Hand-over after the visit to the online gadget brand

They want a foldable selfie quadcopter drone: a ready-to-fly toy that a traveller takes from a jacket pocket, opens by hand and flies with the handset they already supply. Volume is 200,000 a year. It is a cheap product, and cost decides most arguments.

**Size and weight**
- Folded: within 180 x 85 x 50 mm.
- Ready to fly: at most 150 g.

**Flight**
- 6.6 minutes (0.11 h) of hover from one 3.7 V lithium polymer cell, at a mean draw of about 20 W.
- It holds height and place by itself, indoors and in calm air outdoors.
- The pilot must see from a distance which end is the nose: white front, grey tail, lights at both ends. No paint, as it rubs off.

**Camera**
- 720p, streamed to a phone.
- Aimed by hand anywhere from level to straight down.
- No rotor in the picture within 40 degrees to either side.

**Charging**
- By the USB Micro-B lead they already pack, in under three hours.
- Spare batteries are sold separately. They must swap without tools and must not go in the wrong way round.

**Handling and returns**
- Most returns today are broken in the post or in the first crash. The boxed drone must survive a 1 m parcel drop.
- Once opened, the drone stays open against a 1 N push at any rotor, and survives a 10 N sideways knock there.
- A thumb pressing a light with 30 N must not push it in.
- Customers replace broken blades themselves with a small screwdriver.
- A rotor caught in hair or a curtain must not burn out its motor.
- A child must not get at the cell. The electric toy standard EN IEC 62115 applies.

Our side is the usual toy trade: moulding with our own toolroom, presswork, turning, printing and packing, electronics assembly, and suppliers for motors, cells, radio modules, springs, wire, powder metal and small hardware.

---

Positions are in mm: x from nose to tail, y to the right, z up from the feet.

**What the brief means in numbers**

I design for 120 g, so each rotor carries 0.12 x 9.81 / 4 = 0.29 N in hover. The rough loads are a 10 N knock at a rotor, a 30 N thumb on a light and the parcel drop.

**Design decisions**

1. **Large rotors that leave the pocket.** Two rotors that stayed open side by side within 85 mm could be only 42 mm across. Ideal hover power falls as diameter rises, so 108 mm rotors need 42/108, or 39 %, of that power. They must therefore swing out on arms.

2. **Four arms on one level, folding end to end.** Front arms fold rearward and rear arms forward, into open flanks.
   - Stacking them in pairs would allow longer arms, but takes two arm depths, 21.6 mm, and two rotor levels.
   - On one level, arms of 62.5 mm bring the folded rotor axes 18.8 mm apart. That leaves about 3.7 mm between the pods, so the arms are nearly as long as this body allows.
   - Open, the front arms stand at 99 degrees from the tail and the rear ones at 47.6. Seen from the camera, the front rotors begin about 46 degrees off the line of sight.

3. **Hinged blades.** One-piece 108 mm propellers on axes 18.8 mm apart would collide when laid lengthwise. Each hub instead carries two blades on free pivots. The front blades stow toward the nose and the rear ones toward the tail. Spin flings them straight, and they give way when they hit something.

4. **A geared motor lying in the arm.** A rotor needs about 3.7 mN m at 6,100 rpm in hover.
   - Driven directly, a cheap 8.5 x 20 mm coreless motor (0.64 mN m/A, 0.35 ohm) would draw 3.7 / 0.64 = 5.8 A and lose 5.8² x 0.35 = 12 W.
   - Through 4 : 1 it draws about 1.8 A and loses 1.1 W.
   - A 9-tooth pinion and a 36-tooth crown gear, module 0.3, turn the drive upward. The motor then lies inside an arm 10.8 mm deep; standing upright it would need 20 mm.
   - The drive gives 4.5 mN m at 2.15 A and 6 mN m at the 2.8 A limit.

5. **A rotor shaft that sets its own mesh.** The crown gear lies over the pinion, so tooth force and lift both push the shaft up against a steel washer on the upper bush. The 1.5 mm shaft runs in two sintered bronze bushes. At peak torque the tooth force is 6 / 5.55 = 1.1 N.

6. **Arm hinges with a stop, a click and friction.**
   - Each arm turns on a 5 mm post of the hull, and its upper journal runs in a barrel of the shell above.
   - A dog under the root meets a block of the hull. A 10 N knock gives 10 x 62.5 / 6.4 = 98 N there, about 15 MPa over 3.9 x 1.7 mm.
   - A 17 mm finger moulded in the hull's floor clicks 0.6 mm behind the dog, which saves a spring.
   - A rubber ring squeezed from 1.5 to 1.2 mm holds the arm folded.
   - The dog hangs on one side, so arms come in two hands. One cover fits both.

7. **The battery in the belly, aft of the middle.** The rotors' middle lies at x 17, and the pack's centre at x 26.5 draws the weight toward it.
   - The cell is 0.8 Ah and 54 mm long. With 0.7 Ah the drone would weigh 130 g and draw 5.5 x (130/120)^1.5 = 6.2 A, so 6.6 minutes would take 6.2 x 0.11 = 0.68 Ah, nearly the whole cell.
   - It feeds peaks of 4 x 2.8 A plus about 0.4 A, or 11.6 A, against its 20 A rating and the connector's 15 A.
   - The case is welded shut, clips in by two pinch latches and is keyed against reversal.
   - Its own board holds the Micro-B inlet and a 0.36 A charger that reads the cell's thermistor.

8. **White canopy, grey deck, black hull.** Two upper shells give the two colours without paint. The canopy's tongue overlaps the deck. The lenses are trapped between upper and lower shells, with ribs behind their flanges.

9. **A camera on trunnions.** A round holder tilts from 0 to 97 degrees between two squeezed rubber rings. A second camera looks down through the floor to hold place, and a barometer under foam holds height.

10. **Electronics.** One four-layer board lies over the battery, with a MOSFET for each motor. The controller reads the motors' back EMF and stops all four when one rotor is blocked. The video module is bought.

**How the pieces are made**

At 200,000 a year, moulding pays for nearly everything.

- *ABS, moulded:* hull, canopy, deck, button, arms, covers, camera holder and clamp, battery case and lid. Shell walls are 1.2 to 1.4 mm, with 2.5 degrees of draft on the skins and 0.6 on ribs.
- *Polycarbonate, moulded:* the clear lenses.
- *PA6, moulded:* hubs, caps, blades and pinions, which take knocks. Blade edges are about 0.7 mm, blunt enough to fill.
- *Acetal, moulded:* crown gears, to run against nylon with grease.
- *23MnB4 steel:* rotor shafts, headed to form the collar, knurled, hardened, then ground.
- *Bronze powder:* bushes, pressed, sintered, sized and oiled.
- *FR4:* two boards, etched, populated and reflowed.
- *Foam:* the barometer's pad, die-cut.
- *Bought:* motors in two hands, cell, cameras, Wi-Fi module, connectors, lamps, switch, rubber rings, washers and tapping screws of 1.4 and 1.7 mm.

**Wires**

Motor leads run inside each arm, leave by a slot in its root and enter the body beside the hinge, on the side that faces the body throughout the fold. Each pair ends in a keyed plug. The video harness has four cores, and the cameras use flat ribbons.

**Assembly**

1. Fit the camera, clamp, flow camera, Wi-Fi module and tested flight board into the hull, then the button and the lenses with their lamps.
2. Press pinions, gears and bushes. Lay shaft and motor into each arm, then snap and screw on the cover.
3. Put a ring and an arm on each post, screw it down and plug in the leads.
4. Screw canopy to deck, stick the foam under the deck, lower both and close the body with six screws from below.
5. Press on the hubs, lock each with its side screw, and add blades and caps.
6. Solder the cell to its board, slide both into the case, weld the lid and clip in the pack.

Two screws in a hub's cap free its blades. Changing an arm means opening the body.

**Check against the brief**

| Target | Verdict |
|---|---|
| Folded 180 x 85 x 50 mm | Met: about 161 x 76 x 45, the width over the stowed blades |
| 150 g | Met on paper: designed for 120 g; my sum by groups is 45 + 43 + 8 + 9 + 25 + 3 = 133 g |
| 6.6 minutes, about 20 W | 20 W missed on paper: at 120 g, 5.5 A x 3.7 V = 20 W, but at 133 g the draw is 5.5 x (133/120)^1.5 = 6.4 A, or 24 W, which the buyer must still accept. 6.6 minutes to be tested: they take 6.4 x 0.11 = 0.70 Ah, 88 % of the cell, and 0.8 Ah / 6.4 A = 7.5 minutes to empty. The pack must have flown the 6.6 minutes before release |
| Holds height and place | To be tested |
| Flies with the buyer's handset | To be tested: the flight board has a receiver and an aerial, but the buyer must still tell us the handset's radio protocol |
| Colours, lights at both ends | Met |
| 720p to a phone | Met by the bought camera and module |
| Level to straight down | Met: 0 to 97 degrees |
| No rotor within 40 degrees | Met: about 46 |
| Charge under three hours | To be tested: 0.8 / 0.36 = 2.2 h, plus the slow end of the charge |
| Pack swaps without tools, one way round | Met: two latches pinched by hand; turned round, its keys overlap the bay's stops by 37.4 - 34.5 = 2.9 mm |
| Open arm holds 1 N | To be tested: estimate about 2 N |
| 10 N knock, 30 N thumb, 1 m parcel drop | To be tested |
| Blades changed with a screwdriver | Met |
| Blocked rotor | To be tested |
| Cell out of reach, EN IEC 62115 | Case welded; standard to be tested |
| Cheap | Not costed: parts, tools and assembly must be priced at 200,000 a year before the tools are ordered |

**Trade-offs I accept**

- At 120 g, full throttle lifts an estimated 1.45 times the weight at 3.7 V and 1.35 times at 3.5 V; at 133 g, 1.31 and 1.22 times. That is meant for calm air, not wind. Whether it leaves enough for control until the 6.6 minutes are up must be flown before release; if it doesn't, weight must come off.
- The front blade tips clear the canopy's rim by only an estimated 1.7 mm in plan.
- The gears have grease but no seal, so sand will wear them.
- The motor cans may reach about 70 °C in hover, hence the vents in arms and covers. At 133 g each motor loses 1.1 x (133/120)² = 1.4 W, so it must still be checked that the ABS around the cans stays firm on a hot day. If the 70 °C is for air at 20 °C, they reach 20 + 50 x 1.23 = 81 °C, and 96 °C in air at 35 °C, about where ABS softens. Arms and covers would then need larger vents or a plastic that stands more heat.

design.py (build123d, millimetres) builds the pieces and their assembly, and ends with product, the parts list, where each made piece names the folder of its shop programs. Its other words: bodies: what moves as one, the first standing still; joins: how the copies of a body hold; joints: a tree, each at 0 in the pose drawn; stops: copies that meet at the end of a range; couples: gears, screws, belts and cables; followers: pushed along until they touch; cables: drawn only; order: each copy with the way it comes from, and how far; show: about six seconds of the product at work; limbs: a latch, tab or flap that bends as part of its piece; yearly: how many are made in a year; spec: the ratings, loads, sizes and flows of such a product; turn: leaves its place by turning; drives: what moves each axis; balances: it walks, flies, swims or balances. Part 1 of 3:

FILE: design.py
"""Folding camera quadcopter, 133 g. It is laid out with x from nose to tail, y to its right and z up from the feet, and stands with its nose toward +y."""
import math
from functools import cache

from build123d import *


# Mouldings in general
WALL = 1.2
RIB = 1.1
SKIN_DRAFT = 2.5
DRAFT = 1.0
RIB_DRAFT = 0.6
SHUT_OFF = 4  # where the halves of a tool meet along the pull
SIDES = (1, -1)

# Tapping screws for plastics: thread, pilot hole, clearance hole, boss
SMALL_D, SMALL_PILOT, SMALL_CLEAR, SMALL_BOSS = 1.4, 1.1, 1.7, 3.4
BODY_D, BODY_PILOT, BODY_CLEAR, BODY_BOSS = 1.7, 1.35, 2.1, 3.8
SCREW_LENGTH = 5
FLANGE_D, FLANGE_T = 6.5, 0.4  # of the flanged screws
RING_BORE, RING_CORD, RING_GAP = 5.0, 1.5, 1.2  # O-ring 5 x 1.5 under each arm, squeezed by 20 %
TILT_BORE, TILT_CORD, TILT_GAP = 4.0, 1.0, 0.85  # O-ring 4 x 1 on each side of the camera, squeezed by 15 %

# Heights of the body
BELLY_Z = 7.6
FLOOR_Z = BELLY_Z + WALL
RIM_Z = 9.5
LEDGE_RIB_Z = 10.1
SEAM_Z = 21.6
BARREL_Z = 22.5
WELL_Z = 29.0

# Plans at the seam, right half: x, y, corner radius
NOSE_X, NOSE_SWEEP, TAIL_X = -79.9, 3.7, 80.9
NOSE_HALF, END_R, END_WALL = 20.4, 100, 1.4
NOSE_CORNER_X = NOSE_X + NOSE_HALF * math.tan(math.radians(NOSE_SWEEP))
TAIL_CORNER = (79.0, 20.0)
HULL_PLAN = [(NOSE_X, 0, END_R), (NOSE_CORNER_X, NOSE_HALF + 0.6, 1.5), (-73, 25.2, 6), (-52, 30.2, 90), (-27.5, 33.8, 3), (-18.2, 23.5, 0), (-12.5, 15, 3),
             (12.5, 15, 3), (19.5, 22.5, 0), (24, 28, 3), (75.5, 24.2, 4), (*TAIL_CORNER, 3), (TAIL_X, 0, END_R)]
CANOPY_PLAN = [(NOSE_X, 0, END_R), (NOSE_CORNER_X, NOSE_HALF + 0.2, 3.5), (-73, 25.2, 7), (-53, 31.6, 130), (-21.5, 36.6, 3), (-9.5, 26.4, 3), (6, 23.7, 0), (54, 15.4, 7),
               (55.1, 6.5, 12), (53.9, 0, 18)]
DECK_PLAN = [(5.2, 0, 0), (5.2, 23.6, 0), (22, 33.9, 4), (78.6, 23.9, 8.5), (TAIL_X, 0, END_R)]

# Canopy: a crown of two radii over its plan
CROWN_X, CROWN_Z, CROWN_LENGTH_R, CROWN_WIDTH_R, CROWN_EDGE_R = -2, 45.4, 320, 96, 1.3
CANOPY_RIM = [(-90, 32), (-45, 35.2), (10, 36.8)]  # its lower edge in side view
TONGUE_GAP, TONGUE_SEAT = 0.6, 35.5  # the tongue lies over the deck's recess
TONGUE_SCREWS = [(40, side * 7) for side in SIDES]

# Deck: x, height in the middle, half width; the section falls by these heights with the second and fourth power of its width
DECK_ROWS = [(0, 41.5, 36.6), (22, 41.7, 33), (44, 40.3, 29.3), (64, 38.2, 25.9), (86, 35.6, 22.2)]
DECK_FALL = (1.5, 4.0)
DECK_WALL, DECK_EDGE_R = 1.3, 0.8
DECK_RIM = [(2, 36.8), (22, 34.6), (46, 32.8), (70, 30.7), (90, 30)]
RECESS_PLAN = [(3, 0, 0), (3, 23.6, 0), (25, 20, 1), (30.5, 23.4, 3), (67.2, 16.2, 3), (68.6, 0, 60)]
RECESS_DEPTH = 1.0
BARREL_D, BARREL_BORE = 10.2, 8.0
TAIL_SLIT, TAIL_SLIT_Y, TAIL_SLIT_Z = (77.9, 1.0), 18.2, 28.5  # between the tail wall and each barrel: its floor and width
FOAM_RIBS, FOAM_RIB_Z = (3.4, 6), 31.2  # under the deck, for the barometer's foam: pitch and length

# Hull
CORE_HALF, CORE_FROM, CORE_WALL = 11.5, -64, 1.7
SCREENS, SCREEN_Z, SCREEN_T = [(-60, -18.5), (20, 58)], 33.5, 1.05  # upper parts of the side walls
LEDGE_RIBS = [(-41.2, 30.5), (-19.4, 23.4), (20.6, 22.6), (46, 25)]  # x, reach
WALL_RIBS, WALL_RIB_HALF = (-41.2, -19.4, -8.3, 10.4, 20.6, 36.4, 46, 57), 12.6
WAIST_RIBS, WAIST_RIB_HALF = (-11.5, 2, 15.3), 14.2
RAILS, RAIL_Z, BEAD_Z = [(-60, -19.4, 17.2), (62, 20.6, 18.2)], 10.4, 9.0  # x of its ends, y; it runs out as a low bead on the detent's finger
FOOT_D, FOOT_TIP, FOOT_CORE = 7.2, 3.6, 1.5
CANOPY_SCREWS = [(x, side * y) for x, y in ((-55, 7.4), (-20, 5.4)) for side in SIDES]
DECK_SCREWS = [(72.5, side * 5.4) for side in SIDES]
WELL_BORE, WELL_D, WELL_FLOOR = 4.2, 6.3, 1.4
GATE_RELIEF = (7, 0.5)  # width and depth of the room in the nose's seam for the canopy's gate
BELLY_VENTS, BELLY_VENT = (-48, -45, -31, -28), (1.4, 7)

# Arm hinges: x, y, angle of the open arm from the tail
FRONT_HINGE, REAR_HINGE = (-70.8, 19.0, 99.0), (72.9, 17.8, 47.6)
POST_D, POST_PLAY, POST_FOOT, PAD_D, PAD_Z = 5.0, 0.12, 0.35, 8.0, 10.5
SPIGOT_D, SPIGOT_TOP = 7.6, 7.9  # the arm's upper journal, in the shell's barrel
ARM_Z, ARM_LENGTH = 16.4, 62.5  # the arm's own origin lies on its hinge, at the height of the motor
ARM_HALF, ARM_TOP, ARM_WALL, ARM_RIB = 5.5, 5.4, 1.1, 1.2
ARM_BEVEL, ARM_LOW_BEVEL = (1.2, 1.5), 0.6
ROOT_R, ROOT_LENGTH, ROOT_TUBE, ROOT_PLAY = 5.6, 11, 8.2, 0.25
NOSE_WALL_END = 2.3  # along the open front arm
CHANNEL_X, LEAD_SLOT = 3.0, (3.6, 6.0, -2.8)  # where the wire channel begins; the slot's two ends and top
LINTEL = (1.0, 14)  # the wall over the slot is thicker by this, and runs out here
DOG_RADII, DOG_ANGLES, DOG_Z, DOG_LAND = (4.4, 8.5), (95, 124, 146), -7.4, 8.3  # the arm's stop dog: its face, heel and wing, from the arm's own line
WING_Z = -6.3  # the dog's wing passes over the detent
BLOCK_W, BLOCK_TOP = 4, 10.7  # the block of the hull that the dog meets
# Detent: a finger of the hull's floor, whose ridge clicks in behind the heel of the open arm's dog
FINGERS = [(-65.4, 15.4), (66.9, 17.6)]  # x of the tip, y
FINGER_W, FINGER_LENGTH, FINGER_T, FINGER_SLOT, FINGER_PAD = 5.8, 17, (2.4, 2.75), 1.0, (9, 11.4, 23, 3.1)  # it thickens from tip to root; a pad (length, y, y, thickness) ties it to the side wall
FINGER_ROOT_R = 0.5  # where the slots end beside the finger's root
RIDGE_GRIP, RIDGE_CREST, RIDGE_RAMPS, FINGER_BEND = 0.6, 0.5, (40, 30), 2.5  # it holds by the steep ramp
COVER_X, COVER_SLANT, COVER_SCREW_X, COVER_SCREW_Z, COVER_TAIL_X = 32.5, 0.15, 29.5, -2.6, 7.5
COVER_FLOOR = ARM_RIB - ARM_TOP
NOTCH_D, NOTCH_DEPTH = 4, 0.9  # across the arm's underside, at the cover's screw
VENT_XS, VENT_Y, VENT = (35.6, 40, 42.6, 45.2, 47.8, 52.3), 2.3, (1.6, 2.4)
COVER_VENTS = [(35.8, 1.8), (41.2, 4.2), (46.7, 4.2), (52.6, 2.8)]  # x and length
POD_D, POD_WALL, POD_TOP, POD_BOTTOM, POD_BEVEL, POD_COLLAR = 15, 1.0, 7.1, -6.4, 1.0, (5.6, 0.8)
EAR_X, EAR_Y, EAR_D, EAR_TOP, EAR_SEAT = 56.5, 6.0, 3.8, 4.6, -2.0
COVER_EAR_D, COVER_EAR_BOTTOM, EAR_SINK_D = 4.9, -4.3, 2.9
COVER_SCREWS = [(COVER_SCREW_X, 0), (EAR_X, EAR_Y), (EAR_X, -EAR_Y)]
LOOP_ANGLE, LOOP_W, LOOP_T, LOOP_TOP = 48, 4.8, 0.95, 3.9
LOOP_ROOT, LOOP_BLEND = -2.2, 1.2  # the legs are free down to here, so that snapping on strains them by 2 % only
LOOP_LEAN = 3  # the loops lean out, so that the tool shuts off in their windows
LUG_W, LUG_H, LUG_PROUD = 2.4, 2.6, 0.55

# Drive: coreless motor 8.5 x 20, pinion and crown gear, greased
MOTOR_D, MOTOR_LENGTH, MOTOR_X, MOTOR_SHAFT_D, MOTOR_SHAFT_OUT = 8.5, 20, 54.7, 1.0, 4
CRADLE_XS, CRADLE_GRIP, MOTOR_ROOM, MOTOR_RELIEF = (37.8, 50), 0.08, 0.3, 0.13  # the cover's screws draw the ribs tight on the can
MOTOR_BACK, LEAD_HOLE = MOTOR_X - MOTOR_LENGTH - MOTOR_ROOM, 5
MOTOR_KNURL = (12, 0.04, 1.5)  # ridges, their height, and where they begin
MODULE, PINION_TEETH, CROWN_TEETH, PRESSURE, SHIFT, BACKLASH = 0.3, 9, 36, 20, 0.3, 0.07
RATIO = CROWN_TEETH / PINION_TEETH
PINION_TIP, PINION_ROOT, PINION_X, PINION_LENGTH, PINION_BORE, PINION_LEAD = 1.65, 1.02, 56.0, 2.6, 0.99, 0.15
# The crown gear lies over the pinion, so that tooth force and lift both seat it on the thrust washer, which sets the depth of the mesh
CROWN_RADII, CROWN_TIP_Z, CROWN_ROOT_Z, CROWN_WEB, CROWN_DISH, CROWN_HUB_D = (5.1, 5.55, 6.1), 1.18, 1.82, 0.9, 0.4, 3.6
CROWN_GATE_X, CROWN_GATE_D = 4.8, 1.2  # a pip on the web's back takes the gate, clear of the pod's wall
SHAFT_D, SHAFT_BOTTOM, SHAFT_TOP = 1.5, -5.8, 15.4
SHAFT_FLAT, SHAFT_FLAT_Z, SHAFT_NOTCH, SHAFT_NOTCH_W = 0.2, 9.2, 0.45, 1.2  # a flat clocks the hub, and a notch in it takes the hub's screw
COLLAR_D, COLLAR_Z, COLLAR_T, KNURL_D, KNURL_TOP = 2.6, -3.7, 0.5, 1.6, 3.5
BUSH_D, BUSH_LENGTH, BUSH_PLAY, BUSH_GRIP = 4.6, 1.5, 0.04, 0.09
BUSH_FLUTES, BUSH_FLUTE = 12, (0.2, 0.8)  # knurl: depth and diameter of a flute
WASHER_BORE, WASHER_D, WASHER_T = 1.7, 4.0, 0.3  # ISO 7089 M1.6
OIL_FILM, COLLAR_PLAY, NECK_GAP = 0.02, 0.15, 0.4  # under a push on the hub the shaft's collar lands on the lower bush, and the hub stays clear of the pod
UPPER_BUSH_Z = POD_TOP - ARM_WALL - BUSH_LENGTH
LOWER_BUSH_Z = COLLAR_Z - COLLAR_PLAY - BUSH_LENGTH
WASHER_Z = UPPER_BUSH_Z - OIL_FILM - WASHER_T

# Hub and blades; the hub's own origin is at the middle of the blades' eyes
HUB_Z = 31.15 - ARM_Z
PIVOT_X, PIVOT_D, PIVOT_PLAY, HUB_W = 5.3, 2.8, 0.12, 5.4
EYE_D, EYE_H, EYE_PLAY = 5.2, 2.8, 0.12
HUB_GAP = EYE_H / 2 + EYE_PLAY
HUB_PLATE, NECK_D, COLUMN_D, DOME_D, DOME_H = 1.3, 5.0, 4.4, 3.2, 0.8
NECK_Z, HUB_BORE_TOP = POD_TOP + POD_COLLAR[1] + NECK_GAP - HUB_Z, SHAFT_TOP - HUB_Z
HUB_GRIP = 0.03  # the hub is pressed on until its bore bottoms on the shaft
CAP_T, CAP_SINK, CAP_SINK_D = 1.9, 1.1, 3.3
SET_Y, SET_Z, SET_BOSS, SET_SPOT = 2.5, -4.0, 3.2, 3.0  # seat of the side screw, its boss and its spot face
SHAFT_FLAT_X, SHAFT_NOTCH_X = SHAFT_FLAT - SHAFT_D / 2, SHAFT_NOTCH - SHAFT_D / 2
SET_X = SHAFT_NOTCH_X - SMALL_D / 2 + 0.02  # it lies in the shaft's notch like a cotter
# x, leading edge y and z, trailing edge y and z, camber, thickness
BLADE_ROWS = [(-4, 6.4, 1.3, -13.6, -5.8, 1.7, 1.6), (12, 5.9, 0, -12.2, -6.3, 1.35, 1.1), (31, 5.3, -0.7, -10, -5.4, 1.2, 0.95), (51, 4.7, -1.5, -7.7, -4.4, 1.0, 0.85)]
BLADE_RELIEF = 9  # under the root, clear of the hub's plate
BLADE_EDGE = 0.7  # blunt enough to fill
BLADE_PLAN = [(1, 1.7, 0), (3, 2, 1.5), (8.5, 5.6, 11), (48.5, 4.3, 1.2), (48.5, -7.5, 4.6), (10.4, -12, 1.6), (2.3, -1.6, 0), (1, -1.6, 0)]

# Arms: hinge, side, sense of the rotor (1 anticlockwise from above), angle of the hub, lag of its two blades
ARMS = {"front left": (FRONT_HINGE, -1, -1, 151.5, (4, 1)), "front right": (FRONT_HINGE, 1, 1, 17, (-2, 7)),
        "rear left": (REAR_HINGE, -1, 1, 38, (7, -1)), "rear right": (REAR_HINGE, 1, -1, 132, (6, -1))}

# Where the fold of an arm, a blade and the camera ends, and how the blades lie when the drone is folded
FRONT_FOLD, REAR_FOLD, TILT_RANGE = 97.8, 130.1, (0, 97)
BLADE_FORWARD, BLADE_BACK = 121.7, 101.7
STOWED_HUB, STOWED_BLADES = 123, (67, -115)

# Lamps and button
NOSE_LENS, NOSE_LENS_Y, TAIL_LENS = (10, 4.8), 10.9, (16.4, 4.8)
LENS_T, LENS_FLANGE, LENS_FLANGE_T, LENS_PLAY, LENS_PITCH, LENS_RELIEF = 2.2, (0.5, 0.8), 1.0, 0.1, 1.5, 0.25
LAMP_D, LAMP_SOCKET_D, LAMP_SOCKET_Z, LAMP_DEPTH, LAMP_LEGS = 3, 5.2, -3.4, 4.3, 2  # 3 mm LED
NOSE_LENS_X, TAIL_LENS_X = -77.6, 78.5  # the face of the flange
LENS_RIB_Y, LENS_RIB_T, LENS_RIB_LENGTH, LENS_RIB_LEAD = 3.5, 1.0, 5, 0.5  # two ribs of the canopy back each nose lens
BUTTON_X, BUTTON_D, BUTTON_PLAY, BUTTON_TRAVEL, BUTTON_SLOPE, BUTTON_TOP = 61, 8.6, 0.35, 0.25, 6.3, 37.8
BUTTON_SKIRT, BUTTON_RIBS, BUTTON_GRIP = 3.5, 6, 0.09
SWITCH_SIZE, SWITCH_H, PLUNGER_D, PLUNGER_FOOT, PLUNGER_TOP = 6, 3.6, 3.5, 1.5, 9  # tact switch 6 x 6 x 9

# Cameras
TILT_X, TILT_Z, HOLDER_D, HOLDER_FRONT, HOLDER_BACK = -71.5, 10.9, 10, 7.2, 2.3
ARCH_R, ARCH_Z, SLOT_X = 5.7, 11.6, -66.1
TRUNNION_D, SHOULDER_Y, CHEEK_T, CHEEK_X = 4, 5.6, 1.4, (-75, -60.4)
CHEEK_Y = SHOULDER_Y + TILT_GAP
CLAMP_Z, CLAMP_SCREWS = 13.9, [(-62.8, side * 3.4) for side in SIDES]
CAMERA_D, CAMERA_LENGTH, CAMERA_LENS_D, CAMERA_SEAT = 7.6, 6, 4.4, 5
FLOW_X, FLOW_SIZE, FLOW_H, FLOW_LENS_D = -38, 8, 4, 4
WIFI_X, WIFI_Z, WIFI_SIZE, WIFI_HOLES = -37.5, 15.5, (27, 18, 1), [(-11, 6.5), (11, -6.5)]

# Battery pack 77 x 22 x 15 in the belly
PACK_X, PACK_Z, PACK_SIZE = 26.5, 5.3, (77, 22, 15)
CASE_HALF, CASE_FLANGE, CASE_WALL, LID_T, LID_LIP = (34.4, 10.05), 2.1, 1.25, 1.0, 1.2
LATCH_W, LATCH_T, LATCH_Z, LATCH_BARB, LATCH_DRAFT = 8, 1.4, 3.7, 0.7, 3
LATCH_X = PACK_SIZE[0] / 2 - LATCH_BARB  # the latch's outer face, under its barb
TAB_HALF, TAB_LIP, GUARD_Y = 6.5, 0.9, 7.5  # each latch ends in a tab with lips to draw the pack by, between two guards
SILL_HALF, SILL_Z = LATCH_W / 2 + 0.3, PACK_Z + LATCH_Z - 0.1
BAY_HALF, BAY_Z, PACK_PLAY = (LATCH_X + 0.1, CORE_HALF - 1.15), 20.5, 0.1
GUIDE_XS, STOP_Y, KEY_Y, KEY_X = (-22, 22), 5.9, 8.2, -37.4  # ribs locate the pack; turned round, its keys meet the bay's tail stops
CELL_SIZE, CELL_X = (54, 17, 11.5), 5.7
PLUG_X, PLUG_SIZE, PLUG_PITCH, PLUG_BLADE, SOCKET_SIZE, SOCKET_LEAD = -2.5, (4, 9), 5, (2.4, 0.6, 5.5), (5, 10, 7), 0.4
SOCKET_X = PLUG_X - PACK_X
# The pack's board stands across the case, and carries its socket, its charger and a micro-USB inlet that opens to the belly
PACK_BOARD, PACK_BOARD_X, PACK_BOARD_SLOT = (17.2, 11.5, 1.0), SOCKET_X + SOCKET_SIZE[0] / 2, 7.9
USB_SIZE, USB_MOUTH, USB_PROUD = (7.5, 5, 2.45), (6.9, 3.5, 1.85), 0.7  # USB Micro-B receptacle
CHARGE_LAMP, CELL_TABS, THERMISTOR_PAD = (-6, 1.9), (6, 8.4), (6.2, 2.4)  # on the board
LAMP_WINDOW = (3.2, 2)  # in the belly plate, between board and cell

# Flight board
BOARD_Z, BOARD_T, BOARD_X, BOARD_HALF, BOARD_CORNER_R, BOARD_HOLE = 24.6, 1.0, (-16.2, 68), 9.8, 1, 2.2
BOARD_SCREWS = [(10.5, 6.7), (10.5, -6.7), (63.4, -6.7)]
BOARD_RESTS = (-14.8, 58.2)  # under the front sockets and beside the switch
BAROMETER, FOAM_SIZE = (33, 6), (7, 7, 6)
MOTOR_SOCKETS = [(x, side * 5, angle) for x, angle in ((-12.3, 90), (52.4, 270)) for side in (-1, 1)]  # x, y, angle
VIDEO_SOCKET, LAMP_SOCKETS, AERIAL_PAD = (3.4, -4.8, 90), [(3.4, 5.8, 90), (61, 6.8, 0)], (42.5, 0)
XH_2, PICO_2, PICO_4 = (7.4, 5.75, 7), (4.25, 3.2, 4.2), (6.75, 3.2, 4.2)  # JST XH and Molex PicoBlade headers
PLUG_PROUD, PLUG_GRIP = 1.6, 0.04


# ---------------------------------------------------------------- shapes that the pieces are built from

def lean(height, angle):
    return height * math.tan(math.radians(angle))


def outline(corners):
    """A face through corners (x, y, radius)."""
    with BuildSketch() as sketch:
        with BuildLine():
            Polyline(*[c[:2] for c in corners], close=True)
        make_face()
        for x, y, radius in (c for c in corners if len(c) > 2 and c[2]):
            fillet(sketch.vertices().sort_by_distance((x, y, 0))[0], radius)
    face = sketch.face()
    return face if face.normal_at().Z > 0 else -face


def plan(half, inset=0):
    """A face that is the same left and right, from the corners of its right half; inset moves its edge inward."""
    whole = [c for c in (*half, *[(x, -y, r) for x, y, r in reversed(half) if y]) if c[1] or c[2]]
    corners = []
    for before, (x, y, radius), after in zip(whole[-1:] + whole, whole, whole[1:] + whole):
        a, b = Vector(x - before[0], y - before[1]).normalized(), Vector(after[0] - x, after[1] - y).normalized()
        shift = Vector(a.Y + b.Y, -a.X - b.X) * (inset / (1 + a.dot(b)))
        corners.append((x + shift.X, y + shift.Y, radius and max(radius + math.copysign(1, a.cross(b).Z) * inset, 1.3)))
    return outline(corners)


def oblong(x0, x1, y0, y1, radius=0):
    return outline([(x, y, radius) for x, y in ((x0, y0), (x1, y0), (x1, y1), (x0, y1))])


def prism(face, z0, z1, angle=0, level=None):
    """The face drawn out from z0 to z1. It has its own size at level, and its walls lean in by angle as they rise."""
    with BuildPart() as solid:
        extrude(face.moved(Location((0, 0, z0))), z1 - z0, dir=(0, 0, 1))
        if angle:
            walls = [f for f in solid.faces() if abs(f.normal_at().Z) < 0.5]
            draft(walls, Plane.XY.offset(z0 if level is None else level), angle)
    return solid.part


def pillar(x, y, z0, z1, d, angle=0):
    """A round boss or hole of diameter d at z0 that narrows by angle toward z1."""
    plane = Plane((x, y, z0), x_dir=(1, 0, 0), z_dir=(0, 0, z1 - z0))
    height = abs(z1 - z0)
    return Solid.make_cone(d / 2, d / 2 - lean(height, angle), height, plane) if angle else Solid.make_cylinder(d / 2, height, plane)


def rod(start, way, length, d):
    return Solid.make_cylinder(d / 2, length, Plane(start, z_dir=way))


def across(corners, half):
    """A side view (x, z) drawn out to y = +-half."""
    return Solid.extrude(Plane.XZ.offset(-half) * outline(corners), (0, -2 * half, 0))


def along(corners, x0, x1):
    """An end view (y, z) drawn out from x0 to x1."""
    return Solid.extrude(Plane.YZ.offset(x0) * outline(corners), (x1 - x0, 0, 0))


def under(edge, half=45):
    """All that lies below a smooth edge in side view."""
    with BuildPart() as solid:
        with BuildSketch(Plane.XZ):
            with BuildLine():
                Spline(*edge)
                Polyline(edge[-1], (edge[-1][0], 15), (edge[0][0], 15), edge[0])
            make_face()
        extrude(amount=half, both=True)
    return solid.part


def hinge_place(hinge, side):
    x, y, angle = hinge
    return Location((x, side * y, ARM_Z), (0, 0, side * angle))


def arm_flank(hinge, x):
    """A point just clear of the outer flank of the open right arm, x from its hinge."""
    point = (hinge_place(hinge, 1) * Pos(x, -math.copysign(ROOT_R + ROOT_PLAY, hinge[0]))).position
    return point.X, point.Y


def polar(radius, angle):
    return radius * math.cos(math.radians(angle)), radius * math.sin(math.radians(angle))


def sector(inner, outer, start, end):
    with BuildSketch() as sketch:
        with BuildLine():
            for radius in (inner, outer):
                ThreePointArc(*[polar(radius, angle) for angle in (start, (start + end) / 2, end)])
            for angle in (start, end):
                Line(polar(inner, angle), polar(outer, angle))
        make_face()
    face = sketch.face()
    return face if face.normal_at().Z > 0 else -face


def nose_lens_place(side):
    return Location((NOSE_LENS_X, side * NOSE_LENS_Y, SEAM_Z), (0, 0, 180 - side * NOSE_SWEEP)) * Plane.YZ.location


TAIL_LENS_PLACE = Pos(TAIL_LENS_X, 0, SEAM_Z) * Plane.YZ.location
# Each open arm's place, the side of it on which its dog stands, and its fold
DOGS = [(hinge_place(hinge, side), side * math.copysign(1, hinge[0]), fold) for hinge, fold in ((FRONT_HINGE, FRONT_FOLD), (REAR_HINGE, REAR_FOLD)) for side in SIDES]
HINGES = [(x, side * y) for x, y, _ in (FRONT_HINGE, REAR_HINGE) for side in SIDES]


def lens_seat(size, place):
    """The notch for a lens, and the slot for its flange."""
    with BuildPart() as seat:
        with BuildSketch():
            SlotOverall(*(s + 2 * LENS_PLAY for s in size))
        extrude(amount=2 * LENS_T)
        with BuildSketch(Plane.XY.offset(LENS_PLAY)):
            SlotOverall(*(s + 2 * (f + LENS_PLAY) for s, f in zip(size, LENS_FLANGE)))
        extrude(amount=-LENS_FLANGE_T - 2 * LENS_PLAY)
    return seat.part.moved(place)


# ---------------------------------------------------------------- hull

@cache
def hull_skin():
    return prism(plan(HULL_PLAN), BELLY_Z, SEAM_Z, -SKIN_DRAFT, SEAM_Z)


def flank_rooms(angle=RIB_DRAFT, level=ARM_Z - ARM_TOP):
    """The open flanks over the low rim, into which the arms fold."""
    stop = arm_flank(FRONT_HINGE, NOSE_WALL_END)
    flank = [(-90, stop[1]), stop, arm_flank(FRONT_HINGE, -5), arm_flank(REAR_HINGE, -5), arm_flank(REAR_HINGE, 40), (-90, 45)]
    return [prism(outline([(x, side * y) for x, y in flank]), RIM_Z, SEAM_Z + 1, -angle, level) for side in SIDES]


def bay():
    """The room for the battery pack, open to the belly, with its end stops and guide ribs."""
    (x, y), (seat_x, seat_y) = BAY_HALF, (half + PACK_PLAY for half in CASE_HALF)
    stops = [oblong(end * seat_x, end * (x + 1), side * v - RIB / 2, side * v + RIB / 2) for end, v in ((-1, STOP_Y), (1, KEY_Y)) for side in SIDES]
    guides = [oblong(u - RIB / 2, u + RIB / 2, side * seat_y, side * (y + 1)) for u in GUIDE_XS for side in SIDES]
    with BuildPart() as room:
        add(prism(oblong(-x, x, -y, y, 0.5), BELLY_Z - 1, BAY_Z, RIB_DRAFT, BELLY_Z))
        add([prism(rib, BELLY_Z + 0.3, BAY_Z + 1, -RIB_DRAFT, BELLY_Z) for rib in stops + guides], mode=Mode.SUBTRACT)
        add(prism(oblong(-seat_x, seat_x, -y + 0.1, y - 0.1), BELLY_Z, BELLY_Z + 1.6, 35, BELLY_Z + 1.2) & prism(oblong(-x, x, -y, y), BELLY_Z - 1, BAY_Z, RIB_DRAFT, BELLY_Z))
    return room.part.moved(Pos(PACK_X, 0))


def finger_place(finger, side):
    """The finger's root, on the floor; its tip lies toward +x."""
    x, y = finger
    return Location((x - math.copysign(FINGER_LENGTH, x), side * y, FLOOR_Z), (0, 0, 0 if x > 0 else 180))


FINGER_PLACES = [finger_place(finger, side) for finger in FINGERS for side in SIDES]


def finger_bellies():
    """What thickens the fingers under the floor, and their pads; the slots cut the fingers to width."""
    (tip, root), (length, inner, outer, deep) = FINGER_T, FINGER_PAD
    finger = across([(0, -0.5), (0, -root), (FINGER_LENGTH, -tip), (FINGER_LENGTH, -0.5)], FINGER_W / 2 + FINGER_ROOT_R)
    pad = across([(-length, -0.5), (-length, -WALL), (-length / 2, -deep), (-0.6, -deep), (0, -root), (0, -0.5)], (outer - inner) / 2)
    pads = [pad.moved(finger_place((x, (inner + outer) / 2), side)) for x, _ in FINGERS for side in SIDES]
    return [*(finger.moved(place) for place in FINGER_PLACES), *pads]


def finger_slots():
    half, reach = FINGER_W / 2, FINGER_W / 2 + FINGER_SLOT
    leg = [(FINGER_LENGTH, half, 0), (0, half, FINGER_ROOT_R), (0, reach, 0.4), (FINGER_LENGTH + FINGER_SLOT, reach, 0.4)]
    slot = outline([*leg, *[(x, -y, radius) for x, y, radius in reversed(leg)]])
    return [prism(slot, -FINGER_T[1] - 1, ARM_Z - ARM_TOP - FLOOR_Z).moved(place) for place in FINGER_PLACES]


def ridge(place, hand, finger):
    """The ridge on a finger's tip; its steep ramp lies on the bevel of the dog's heel."""
    foot, crest = FLOOR_Z - ARM_Z - 0.1, DOG_Z + RIDGE_GRIP
    steep, gentle = ((crest - foot) / math.tan(math.radians(angle)) for angle in RIDGE_RAMPS)
    section = [(-steep, foot), (0, crest), (RIDGE_CREST, crest), (RIDGE_CREST + gentle, foot)]
    bar = along([(hand * y, z) for y, z in section], DOG_RADII[0], DOG_RADII[1]).moved(place * Rot(0, 0, hand * DOG_ANGLES[1]))
    return bar & prism(oblong(0, FINGER_LENGTH, -FINGER_W / 2, FINGER_W / 2), -1, 2).moved(finger)


def latch_windows():
    """Notches in the ends of the bay, whose sills carry the pack's barbs."""
    return [prism(oblong(PACK_X + end * (BAY_HALF[0] - 0.2), PACK_X + end * (BAY_HALF[0] + 2), -SILL_HALF, SILL_HALF), SILL_Z, SEAM_Z + 1, -SHUT_OFF) for end in SIDES]


def gate_relief():
    width, depth = GATE_RELIEF
    return prism(oblong(NOSE_X - 20, NOSE_X + 2, -width / 2, width / 2), SEAM_Z - depth, SEAM_Z + 1, -SHUT_OFF)


def wells():
    """The screw wells in the belly and the cores of the feet."""
    return [*(pillar(x, y, BELLY_Z - 1, WELL_Z - WELL_FLOOR, WELL_BORE, RIB_DRAFT) for x, y in CANOPY_SCREWS + DECK_SCREWS),
            *(pillar(x, y, -1, PAD_Z - 1, FOOT_CORE, RIB_DRAFT) for x, y in HINGES)]


@cache
def make_hull():
    base = FLOOR_Z - 0.3
    bay_from, bay_to = PACK_X - BAY_HALF[0] - END_WALL, PACK_X + BAY_HALF[0] + END_WALL

    def rib(x0, x1, y0, y1, top):
        return prism(oblong(x0, x1, y0, y1), base, top, RIB_DRAFT if top > base + 3 else 0, top)

    with BuildPart() as hull:
        # tray, cut down to a low rim except at the nose and the tail
        add(hull_skin())
        add(prism(plan(HULL_PLAN, END_WALL), FLOOR_Z, SEAM_Z + 1, -SKIN_DRAFT, SEAM_Z), mode=Mode.SUBTRACT)
        add(flank_rooms(), mode=Mode.SUBTRACT)
        # side walls, and the battery bay between them
        add(prism(oblong(CORE_FROM, bay_to, -CORE_HALF, CORE_HALF), base, SEAM_Z, RIB_DRAFT, FLOOR_Z))
        add(prism(oblong(CORE_FROM - 1, bay_from, CORE_WALL - CORE_HALF, CORE_HALF - CORE_WALL), FLOOR_Z, SEAM_Z + 1, -RIB_DRAFT), mode=Mode.SUBTRACT)
        top = CORE_HALF - lean(SCREEN_Z - FLOOR_Z, RIB_DRAFT) - 0.1
        add([prism(oblong(x0, x1, side * (top - SCREEN_T), side * top), SEAM_Z - 0.3, SCREEN_Z, RIB_DRAFT, SCREEN_Z) for x0, x1 in SCREENS for side in SIDES])
        # ribs of the flanks and ledges
        add([rib(x - RIB / 2, x + RIB / 2, side * (CORE_HALF - 0.5), side * WALL_RIB_HALF, SEAM_Z) for x in WALL_RIBS for side in SIDES])
        add([rib(x - RIB / 2, x + RIB / 2, side * (CORE_HALF - 0.5), side * reach, LEDGE_RIB_Z) for x, reach in LEDGE_RIBS for side in SIDES])
        add([rib(x - RIB / 2, x + RIB / 2, side * (CORE_HALF - 0.5), side * WAIST_RIB_HALF, RIM_Z) for x in WAIST_RIBS for side in SIDES])
        for (start, end, y), place in zip(RAILS, FINGER_PLACES[::2]):
            root, way = place.position.X, math.copysign(1, end - start)
            rail = across([(start, base), (start, BEAD_Z), (root, BEAD_Z), (root + 2 * way, RAIL_Z), (end, RAIL_Z), (end, base)], RIB / 2)
            add([rail.moved(Pos(0, side * y)) for side in SIDES])
        # feet, hinge pads and posts
        add([pillar(x, y, base, ARM_Z - ARM_TOP - 0.3, BARREL_D + 0.4) for x, y in HINGES])
        for place, hand, fold in DOGS:
            # the path of the arm's dog, and the block at its end that stops the open arm
            (face, heel, wing), reach, floor = DOG_ANGLES, DOG_RADII[1], FLOOR_Z - ARM_Z
            for radius, last in ((reach + 0.4, heel), (ROOT_R, wing)):
                add(prism(sector(1, radius, hand * face, hand * (last + fold + 4)), floor, -ARM_TOP).moved(place), mode=Mode.SUBTRACT)
            block = prism(oblong(1, reach, *sorted((0, -hand * BLOCK_W))), base - ARM_Z, BLOCK_TOP - ARM_Z).moved(place * Rot(0, 0, hand * face))
            add(block & prism(plan(HULL_PLAN, 0.8), BELLY_Z, SEAM_Z))
        add([pillar(x, y, PAD_Z, ARM_Z, PAD_D + 0.8) for x, y in HINGES], mode=Mode.SUBTRACT)
        add([pillar(x, y, base, PAD_Z, PAD_D) for x, y in HINGES])
        add([pillar(x, y, PAD_Z, ARM_Z + SPIGOT_TOP, POST_D, RIB_DRAFT) for x, y in HINGES])
        add([pillar(x, y, PAD_Z, PAD_Z + POST_FOOT + 0.1, POST_D + 2 * POST_FOOT, 45) for x, y in HINGES])
        add([Solid.make_cone(FOOT_TIP / 2, FOOT_D / 2, BELLY_Z, Plane((x, y, 0))) for x, y in HINGES])
        # fingers of the detents
        add(finger_bellies())
        add(finger_slots(), mode=Mode.SUBTRACT)
        add([ridge(place, hand, finger) for (place, hand, _), finger in zip(DOGS, FINGER_PLACES)])
        # screw wells, tied to the walls; the camera's ribbon passes between the front pair
        add([pillar(x, y, base, WELL_Z, WELL_D, RIB_DRAFT) for x, y in CANOPY_SCREWS + DECK_SCREWS])
        add([rib(x - WELL_BORE / 2, x + WELL_BORE / 2, y, math.copysign(CORE_HALF - 1, y), WELL_Z - 0.2) for x, y in CANOPY_SCREWS[:2]])
        add([rib(x - RIB / 2, x + RIB / 2, y, math.copysign(CORE_HALF - 0.5, y), ARM_Z) for x, y in CANOPY_SCREWS[2:]])
        add([rib(x, TAIL_LENS_X + 0.6, y - RIB / 2, y + RIB / 2, SEAM_Z - 0.4) for x, y in DECK_SCREWS])
        # camera saddles, which rise at the nose to hold the lenses
        for side in SIDES:
            inner, outer = side * CHEEK_Y, side * (CHEEK_Y + CHEEK_T)
            add([rib(NOSE_LENS_X - 0.6, CHEEK_X[0] - 0.5, inner + side * 0.3, outer + side * 0.3, SEAM_Z - 0.4), rib(NOSE_LENS_X, SLOT_X, inner, outer, TILT_Z)])
        # bosses for the camera clamp, the Wi-Fi module and the flight board; rests for the board; frame for the flow camera
        wifi = [(WIFI_X + x, y) for x, y in WIFI_HOLES]
        add([pillar(x, y, base, CLAMP_Z, BODY_BOSS, RIB_DRAFT) for x, y in CLAMP_SCREWS])
        add([pillar(x, y, base, WIFI_Z, BODY_BOSS, RIB_DRAFT) for x, y in wifi])
        add([rib(x - RIB / 2, x + RIB / 2, -y, -math.copysign(CORE_HALF - 0.5, y), WIFI_Z) for x, y in wifi])
        add([pillar(x, y, SEAM_Z - 0.3, BOARD_Z, BODY_BOSS) for x, y in BOARD_SCREWS])
        add([rib(x, BOARD_RESTS[0], y - RIB / 2, y + RIB / 2, BOARD_Z) for x, y in CANOPY_SCREWS[2:]])
        add(prism(oblong(BOARD_RESTS[1] - WALL / 2, BOARD_RESTS[1] + WALL / 2, 1 - CORE_HALF, CORE_HALF - 1), SEAM_Z - 0.3, BOARD_Z))
        frame = FLOW_SIZE / 2 + 0.1
        add(prism(oblong(FLOW_X - frame - WALL, FLOW_X + frame + WALL, -frame - WALL, frame + WALL), base, FLOOR_Z + 2.4))
        add(prism(oblong(FLOW_X - frame, FLOW_X + frame, -frame, frame), FLOOR_Z, WIFI_Z), mode=Mode.SUBTRACT)
        # openings from the belly
        add([bay(), camera_slot(), *wells()], mode=Mode.SUBTRACT)
        add([prism(oblong(x - BELLY_VENT[0] / 2, x + BELLY_VENT[0] / 2, -BELLY_VENT[1] / 2, BELLY_VENT[1] / 2), BELLY_Z - 1, FLOOR_Z + 1) for x in BELLY_VENTS], mode=Mode.SUBTRACT)
        add(pillar(FLOW_X, 0, BELLY_Z - 1, FLOOR_Z + 1, FLOW_LENS_D + 0.4), mode=Mode.SUBTRACT)
        # sills for the pack's latches, and the slot for its plug
        add(latch_windows(), mode=Mode.SUBTRACT)
        x, y = (s / 2 + PACK_PLAY for s in PLUG_SIZE)
        add(prism(oblong(PLUG_X - x, PLUG_X + x, -y, y), BAY_Z - 1, SEAM_Z + 1), mode=Mode.SUBTRACT)
        # seats and holes
        add([gate_relief(), lens_seat(TAIL_LENS, TAIL_LENS_PLACE), *(lens_seat(NOSE_LENS, nose_lens_place(side)) for side in SIDES)], mode=Mode.SUBTRACT)
        add(rod((TILT_X, -CHEEK_Y - CHEEK_T - 0.5, TILT_Z), (0, 1, 0), 2 * (CHEEK_Y + CHEEK_T) + 1, TRUNNION_D + 0.2), mode=Mode.SUBTRACT)
        add([pillar(x, y, WELL_Z, WELL_Z - 2 * WELL_FLOOR, BODY_CLEAR) for x, y in CANOPY_SCREWS + DECK_SCREWS], mode=Mode.SUBTRACT)
        for places, top, bottom in ((HINGES, ARM_Z + SPIGOT_TOP, PAD_Z + 1), (CLAMP_SCREWS, CLAMP_Z, FLOOR_Z), (wifi, WIFI_Z, FLOOR_Z), (BOARD_SCREWS, BOARD_Z, BAY_Z - 0.5)):
            add([pillar(x, y, top, bottom, BODY_PILOT, RIB_DRAFT) for x, y in places], mode=Mode.SUBTRACT)
    return hull.part


def camera_slot():
    """The arch in the nose and the slot in the belly in which the camera tilts."""
    flare = ARCH_R + lean(ARCH_Z - BELLY_Z + 1, DRAFT)
    with BuildPart() as slot:
        with BuildSketch(Plane.YZ.offset(NOSE_X - 1)):
            with BuildLine():
                ThreePointArc((ARCH_R, ARCH_Z), (0, ARCH_Z + ARCH_R), (-ARCH_R, ARCH_Z))
                Polyline((-ARCH_R, ARCH_Z), (-flare, BELLY_Z - 1), (flare, BELLY_Z - 1), (ARCH_R, ARCH_Z))
            make_face()
        extrude(amount=CHEEK_X[0] + 0.5 - NOSE_X + 1, dir=(1, 0, 0))
        split(bisect_by=Plane((CHEEK_X[0] + 0.3, 0, FLOOR_Z), z_dir=(1, 0, 0.1)), keep=Keep.BOTTOM)
        add(prism(oblong(CHEEK_X[0], SLOT_X, -CHEEK_Y, CHEEK_Y), BELLY_Z - 1, FLOOR_Z + 0.5))
    return slot.part


# ---------------------------------------------------------------- canopy and deck

def crown_height(x, y):
    return CROWN_Z - (x - CROWN_X) ** 2 / (2 * CROWN_LENGTH_R) - y ** 2 / (2 * CROWN_WIDTH_R)


def crown(drop=0):
    """All that lies below the canopy's crown, lowered by drop."""
    half = 42
    with BuildPart() as solid:
        for x in (-90, -50, -10, 30, 70):
            top, edge = crown_height(x, 0) - drop, crown_height(x, half) - drop
            with BuildSketch(Plane.YZ.offset(x)):
                with BuildLine():
                    Bezier((-half, edge), (0, 2 * top - edge), (half, edge))
                    Polyline((half, edge), (half, 10), (-half, 10), (-half, edge))
                make_face()
        loft()
    return solid.part


@cache
def deck_crown(drop=0):
    """All that lies below the deck's surface, lowered by drop."""
    reach = 1.2
    square, fourth = DECK_FALL[0] * reach ** 2, DECK_FALL[1] * reach ** 4
    falls = (square + fourth, -fourth, fourth - square / 3, -fourth, square + fourth)
    with BuildPart() as solid:
        for x, top, half in DECK_ROWS:
            points = [(half * reach * (k / 2 - 1), top - drop - fall) for k, fall in enumerate(falls)]
            with BuildSketch(Plane.YZ.offset(x)):
                with BuildLine():
                    Bezier(*points)
                    Polyline(points[-1], (points[-1][0], 10), (points[0][0], 10), points[0])
                make_face()
        loft()
    return solid.part


def piers(hinge, corner, heel, end_x):
    """The end wall of a shell with its two barrels, which stand over the arms' roots. The wall ends at corner, and the barrel's web meets its inside at heel."""
    x, y, _ = hinge
    way, r = math.copysign(1, x), BARREL_D / 2
    toward = math.atan2(corner[1] - y, corner[0] - x) + way * math.acos(r / math.dist(corner, (x, y)))
    touch = (x + r * math.cos(toward), y + r * math.sin(toward))
    beyond = (2 * corner[0] - touch[0], 2 * corner[1] - touch[1])
    inside = end_x - way * END_WALL
    half = [(inside, 0, END_R), (*heel, 0), (x, heel[1], 0), (*touch, 0), (*beyond, 0), (way * 90, 0, 0)]
    with BuildPart() as solid:
        add(prism(plan(half), SEAM_Z - 1, CROWN_Z, -DRAFT, BARREL_Z))
        add([pillar(x, side * y, SEAM_Z - 1, CROWN_Z, BARREL_D + 0.05, -DRAFT) for side in SIDES])
        add([pillar(x, side * y, SEAM_Z - 2, CROWN_Z + 1, BARREL_BORE + 0.1, DRAFT) for side in SIDES], mode=Mode.SUBTRACT)
        # room for the arm beneath the barrel
        clear = [arm_flank(hinge, -7), arm_flank(hinge, 15), (x - way * 10, 35), (x - way * 10, 11)]
        add([prism(outline([(u, side * v) for u, v in clear]), SEAM_Z - 2, BARREL_Z) for side in SIDES], mode=Mode.SUBTRACT)
    return solid.part


def lens_ribs(side):
    """Ribs on the nose wall that take a push on the lens. The outer one runs into the barrel, over the arm; each has a lead-in for the flange."""
    back, half = LENS_FLANGE_T + LENS_PLAY, LENS_RIB_T / 2
    with BuildPart() as ribs:
        for y, foot in ((-side * LENS_RIB_Y, SEAM_Z), (side * LENS_RIB_Y, BARREL_Z)):
            add(prism(oblong(-END_WALL / 2, LENS_RIB_LENGTH, y - half, y + half), foot, CROWN_Z, -RIB_DRAFT))
            lead_in = [(back + LENS_RIB_LEAD, foot), (back, foot + LENS_RIB_LEAD), (0, foot + LENS_RIB_LEAD), (0, foot)]
            add(across(lead_in, LENS_RIB_T).moved(Pos(0, y)), mode=Mode.SUBTRACT)
    return ribs.part.moved(Location((NOSE_LENS_X, side * NOSE_LENS_Y, 0), (0, 0, -side * NOSE_SWEEP)))


def body_bosses(places):
    return [pillar(x, y, WELL_Z, CROWN_Z + 1, BODY_BOSS, -RIB_DRAFT) for x, y in places]


@cache
def canopy_skin():
    with BuildPart() as skin:
        add(prism(plan(CANOPY_PLAN), SEAM_Z, CROWN_Z + 1, SKIN_DRAFT))
        add(crown(), mode=Mode.INTERSECT)
        fillet(max(skin.faces().filter_by(GeomType.BSPLINE), key=lambda f: f.area).edges(), CROWN_EDGE_R)
    return skin.part


@cache
def canopy_room():
    """All that is taken out from under the canopy's skin."""
    deck_from = DECK_PLAN[0][0] + 0.6
    with BuildPart() as room:
        add(prism(plan(CANOPY_PLAN, WALL), SEAM_Z - 0.5, CROWN_Z + 1, SKIN_DRAFT, SEAM_Z))
        add(crown(WALL), mode=Mode.INTERSECT)
        add(under(CANOPY_RIM))
        add(deck_crown(RECESS_DEPTH - TONGUE_GAP) & prism(oblong(deck_from - 0.2, 70, -28, 28), 14, CROWN_Z, DRAFT, 38))
        add(piers(FRONT_HINGE, (NOSE_CORNER_X, NOSE_HALF), (-77.4, 16.8), NOSE_X), mode=Mode.SUBTRACT)
        add([lens_ribs(side) for side in SIDES], mode=Mode.SUBTRACT)
        add(body_bosses(CANOPY_SCREWS), mode=Mode.SUBTRACT)
        add([pillar(x, y, TONGUE_SEAT, CROWN_Z + 1, BODY_BOSS, -RIB_DRAFT) for x, y in TONGUE_SCREWS], mode=Mode.SUBTRACT)
        for places, bottom in ((CANOPY_SCREWS, WELL_Z), (TONGUE_SCREWS, TONGUE_SEAT)):
            add([pillar(x, y, bottom, crown_height(x, y) - WALL - 0.2, BODY_PILOT, RIB_DRAFT) for x, y in places])
        add([lens_seat(NOSE_LENS, nose_lens_place(side)) for side in SIDES])
    return room.part


@cache
def make_canopy():
    with BuildPart() as canopy:
        add(canopy_skin())
        add(canopy_room(), mode=Mode.SUBTRACT)
    return canopy.part


@cache
def deck_skin():
    with BuildPart() as skin:
        add(prism(plan(DECK_PLAN), SEAM_Z, CROWN_Z, SKIN_DRAFT))
        add(deck_crown(), mode=Mode.INTERSECT)
        top = max(skin.faces().filter_by(GeomType.BSPLINE), key=lambda f: f.area)
        fillet(top.edges().filter_by(lambda e: e.center().X > DECK_PLAN[2][0] - 2), DECK_EDGE_R)
        add(prism(plan(RECESS_PLAN), 30, CROWN_Z) - deck_crown(RECESS_DEPTH), mode=Mode.SUBTRACT)
        add([pillar(x, y, TONGUE_SEAT, CROWN_Z, BODY_BOSS + 0.3, -RIB_DRAFT) for x, y in TONGUE_SCREWS], mode=Mode.SUBTRACT)
    return skin.part


@cache
def deck_room():
    """All that is taken out from under the deck's skin."""
    with BuildPart() as room:
        add(prism(plan(DECK_PLAN, WALL), SEAM_Z - 0.5, CROWN_Z, SKIN_DRAFT, SEAM_Z))
        add(deck_crown(DECK_WALL), mode=Mode.INTERSECT)
        add(prism(plan(RECESS_PLAN, -WALL), 30, CROWN_Z) - deck_crown(RECESS_DEPTH + WALL), mode=Mode.SUBTRACT)
        add(under(DECK_RIM))
        add(piers(REAR_HINGE, (79.3, 17.0), (78.1, 13.6), TAIL_X), mode=Mode.SUBTRACT)
        add(body_bosses(DECK_SCREWS), mode=Mode.SUBTRACT)
        add([pillar(x, y, TONGUE_SEAT - WALL, CROWN_Z, BODY_BOSS + 2.4, -RIB_DRAFT) for x, y in TONGUE_SCREWS], mode=Mode.SUBTRACT)
        (x, y), (pitch, length) = BAROMETER, FOAM_RIBS
        add([prism(oblong(u - RIB / 2, u + RIB / 2, y - length / 2, y + length / 2), FOAM_RIB_Z, CROWN_Z, -RIB_DRAFT) for u in (x - pitch / 2, x + pitch / 2)], mode=Mode.SUBTRACT)
        floor, width = TAIL_SLIT
        add([prism(oblong(floor, TAIL_X + 1, side * TAIL_SLIT_Y - width / 2, side * TAIL_SLIT_Y + width / 2), SEAM_Z - 0.5, TAIL_SLIT_Z, SHUT_OFF, TAIL_SLIT_Z) for side in SIDES])
        add([pillar(x, y, TONGUE_SEAT - 2, TONGUE_SEAT + 1, BODY_CLEAR) for x, y in TONGUE_SCREWS])
        add([pillar(x, y, WELL_Z, 35.6, BODY_PILOT, RIB_DRAFT) for x, y in DECK_SCREWS])
        add(pillar(BUTTON_X, 0, 30, CROWN_Z, BUTTON_D + 2 * BUTTON_PLAY))
        add(lens_seat(TAIL_LENS, TAIL_LENS_PLACE))
    return room.part


@cache
def make_deck():
    with BuildPart() as deck:
        add(deck_skin())
        add(deck_room(), mode=Mode.SUBTRACT)
    return deck.part


def lens(size, lattice):
    """A lens that faces +z, with its flange and the socket for its lamp."""
    with BuildPart() as part:
        with BuildSketch():
            SlotOverall(*size)
        extrude(amount=LENS_T)
        fillet(part.faces().sort_by(Axis.Z)[-1].edges(), 0.5 if lattice else 0.9)
        with BuildSketch():
            SlotOverall(*(s + 2 * f for s, f in zip(size, LENS_FLANGE)))
        extrude(amount=-LENS_FLANGE_T)
        add(pillar(0, 0, -LENS_FLANGE_T, LAMP_SOCKET_Z, LAMP_SOCKET_D))
        add(pillar(0, 0, LAMP_SOCKET_Z, LAMP_SOCKET_Z + LAMP_DEPTH, LAMP_D + 0.15), mode=Mode.SUBTRACT)
        if lattice:
            with BuildSketch(Plane.XY.offset(LENS_T)):
                SlotOverall(size[0] - 1.2, size[1] - 1.2)
            extrude(amount=-LENS_RELIEF, mode=Mode.SUBTRACT)
            with BuildSketch(Plane.XY.offset(LENS_T - LENS_RELIEF)):
                with Locations(*[(i * LENS_PITCH / 2, j * LENS_PITCH / 2) for j in (-1, 0, 1) for i in range(-9, 10) if (i + j) % 2 == 0]):
                    RegularPolygon(0.55, 4)
            extrude(amount=LENS_RELIEF, taper=40)
    return part.part


@cache
def make_nose_lens():
    return lens(NOSE_LENS, False)


@cache
def make_tail_lens():
    return lens(TAIL_LENS, True)

@cache
def make_button():
    """Its top follows the slope of the deck; crush ribs in its stem grip the switch's plunger."""
    slope = Plane(Rot(0, BUTTON_SLOPE, 0))
    seat = BOARD_Z + BOARD_T + PLUNGER_TOP - BUTTON_TOP
    with BuildPart() as button:
        add(pillar(0, 0, -BUTTON_SKIRT, 1, BUTTON_D, DRAFT))
        split(bisect_by=slope, keep=Keep.BOTTOM)
        fillet(button.faces().sort_by(Axis.Z)[-1].edges(), 0.4)
        add(pillar(0, 0, -BUTTON_SKIRT, -BUTTON_SKIRT - RIB, BUTTON_D + 2))
        add(pillar(0, 0, seat - 2.4, -BUTTON_SKIRT, PLUNGER_D + 2.6))
        with BuildSketch(Plane.XY.offset(seat)):
            Circle(PLUNGER_D / 2 + 0.2)
            with PolarLocations((PLUNGER_D - BUTTON_GRIP) / 2 + 0.4, BUTTON_RIBS):
                Circle(0.4, mode=Mode.SUBTRACT)
        extrude(amount=-2.4, mode=Mode.SUBTRACT)
        add(pillar(0, 0, seat, -1.5, PLUNGER_D - 0.7), mode=Mode.SUBTRACT)
    return button.part


# ---------------------------------------------------------------- arm

def beam_section(half, top, bevel, bottom):
    """End view of the arm's upper part, with its draft and bevels."""
    shoulder = half - lean(top - bevel[1], DRAFT)
    right = [(half + lean(-bottom, DRAFT), bottom), (shoulder, top - bevel[1]), (shoulder - bevel[0], top)]
    return [*right, *[(-y, z) for y, z in reversed(right)]]


def cover_section(half, bottom, bevel, top=0):
    foot = half - lean(-bottom - bevel, DRAFT)
    right = [(half + lean(top, DRAFT), top), (foot, bottom + bevel), (foot - bevel, bottom)]
    return [*right, *[(-y, z) for y, z in reversed(right)]]


def vents(row, z0, z1):
    return [prism(oblong(x - length / 2, x + length / 2, side * VENT_Y - VENT[1] / 2, side * VENT_Y + VENT[1] / 2), z0, z1) for x, length in row for side in SIDES]


def motor_room():
    """Between its ribs the can touches neither roof nor floor; the motor's shaft passes through the front rib."""
    return [rod((MOTOR_BACK, 0, 0), (1, 0, 0), MOTOR_X + 0.5 - MOTOR_BACK, MOTOR_D + 2 * MOTOR_RELIEF), rod((MOTOR_X, 0, 0), (1, 0, 0), 3, 2 * PINION_TIP + 1)]


def cradle(way):
    """Ribs that grip the motor and stop it at both ends; way is 1 above the motor's axis and -1 below."""
    walls = [(MOTOR_BACK - ARM_RIB, MOTOR_BACK, LEAD_HOLE), *((x - ARM_RIB / 2, x + ARM_RIB / 2, MOTOR_D - CRADLE_GRIP) for x in CRADLE_XS), (MOTOR_X + 0.05, MOTOR_X + 1.2, 2 * PINION_TIP + 1)]
    return [prism(oblong(x0, x1, -ARM_HALF + 0.5, ARM_HALF - 0.5), *sorted((0, way * ARM_TOP)), -way * RIB_DRAFT, 0) - rod((x0 - 1, 0, 0), (1, 0, 0), 4, d) for x0, x1, d in walls]


def arm_notch():
    return rod((COVER_SCREW_X, -ARM_HALF - 1, NOTCH_DEPTH - ARM_TOP - NOTCH_D / 2), (0, 1, 0), 2 * ARM_HALF + 2, NOTCH_D)


def pod_places():
    return [Location((ARM_LENGTH, 0, 0), (0, 0, side * LOOP_ANGLE)) for side in SIDES]


def cover_joint(gap):
    """All that lies beyond the slanted joint between the arm's deep part and its cover."""
    return across([(COVER_X + gap - COVER_SLANT * (ARM_TOP + 2), -ARM_TOP - 2), (COVER_X + gap, 0), (80, 0), (80, -ARM_TOP - 2)], 10)


def dog_land():
    """The two ends of the flat on the dog's tip, which takes the gate."""
    return DOG_LAND / math.tan(math.radians(DOG_ANGLES[0])), -math.sqrt(DOG_RADII[1] ** 2 - DOG_LAND ** 2)


def stop_dog():
    """It hangs under the root on the arm's -y side, and a gusset ties it to the root's wall. Its heel is bevelled for the detent."""
    (inner, outer), (face, heel, wing), shoulder = DOG_RADII, DOG_ANGLES, ARM_LOW_BEVEL - ARM_TOP
    rim = [polar(inner, -face), *[(x, -DOG_LAND) for x in dog_land()], polar(outer, -heel)]
    foot = outline([*rim, polar(inner, -heel), polar(inner, -(face + heel) / 2)])
    back = [polar(ROOT_R - 0.1, -wing), polar(inner + 0.2, -wing), polar(inner, -heel), polar(inner, -(face + heel) / 2)]
    winged, gusset = outline([*rim, *back]), outline([(LEAD_SLOT[0] - 0.3, 0.5 - ROOT_R), (LEAD_SLOT[0] - 0.3, -ROOT_R - 0.4), (1, -DOG_LAND), *rim[2:], *back])
    run = 2 * RIDGE_GRIP / math.tan(math.radians(RIDGE_RAMPS[0]))
    with BuildPart() as dog:
        add(prism(foot, DOG_Z, WING_Z))
        add(along([(0, DOG_Z + RIDGE_GRIP), (run, DOG_Z - RIDGE_GRIP), (0, DOG_Z - RIDGE_GRIP)], 0, outer + 1).rotate(Axis.Z, -heel), mode=Mode.SUBTRACT)
        add([prism(winged, WING_Z, -ARM_TOP), prism(gusset, -ARM_TOP, shoulder), prism(gusset, shoulder, 2, DRAFT) & pillar(0, 0, shoulder, 2, 2 * outer + 0.4, 31)])
    return dog.part


def pod_tongues(play=0):
    """The pod's wall reaches down behind each snap loop, into a notch that frees the loop's legs, and so locates the cover."""
    half = LOOP_W / 2 + 0.3 - play
    return [prism(oblong(POD_D / 2 - 2, POD_D, -half, half), LOOP_ROOT + play, 0).moved(place) for place in pod_places()]


@cache
def arm_skin():
    low = ARM_LOW_BEVEL
    with BuildPart() as skin:
        add(along(beam_section(ARM_HALF, ARM_TOP, ARM_BEVEL, -ARM_TOP), ROOT_LENGTH - 2, EAR_X + 1))
        chamfer(skin.faces().sort_by(Axis.Z)[0].edges().filter_by(Axis.X), low)
        add(cover_joint(0), mode=Mode.SUBTRACT)
        with BuildSketch(mode=Mode.PRIVATE) as root:
            with BuildLine():
                ThreePointArc((0, ROOT_R), (-ROOT_R, 0), (0, -ROOT_R))
                Polyline((0, -ROOT_R), (ROOT_LENGTH, -ROOT_R), (ROOT_LENGTH + 4, 1.6 - ROOT_R), (ROOT_LENGTH + 4, ROOT_R - 1.6), (ROOT_LENGTH, ROOT_R), (0, ROOT_R))
            make_face()
        add(prism(root.face(), -ARM_TOP, ARM_TOP, DRAFT, 0))
        add([pillar(0, 0, ARM_TOP, SPIGOT_TOP - 0.4, SPIGOT_D), pillar(0, 0, SPIGOT_TOP - 0.4, SPIGOT_TOP, SPIGOT_D, 45), stop_dog()])
        with BuildSketch(Plane.XZ.shift_origin((ARM_LENGTH, 0, 0))):
            rim = POD_D / 2 - lean(POD_TOP - POD_BEVEL, DRAFT)
            collar, rise = POD_COLLAR[0] / 2, POD_COLLAR[1]
            Polygon((0, 0), (POD_D / 2, 0), (rim, POD_TOP - POD_BEVEL), (rim - POD_BEVEL, POD_TOP), (collar, POD_TOP), (collar, POD_TOP + rise), (0, POD_TOP + rise), align=None)
        revolve(axis=Axis((ARM_LENGTH, 0, 0), (0, 0, 1)))
        add([pillar(EAR_X, side * EAR_Y, 0, EAR_TOP, EAR_D, DRAFT) for side in SIDES])
        add([prism(oblong(POD_D / 2 - 0.6, POD_D, -LUG_W / 2, LUG_W / 2), 0, LUG_H).moved(place) & pillar(ARM_LENGTH, 0, 0, LUG_H, POD_D + 2 * LUG_PROUD) for place in pod_places()])
        add([tongue & pillar(ARM_LENGTH, 0, 0, LOOP_ROOT, POD_D - 0.04, RIB_DRAFT) for tongue in pod_tongues(0.05)])
    return skin.part
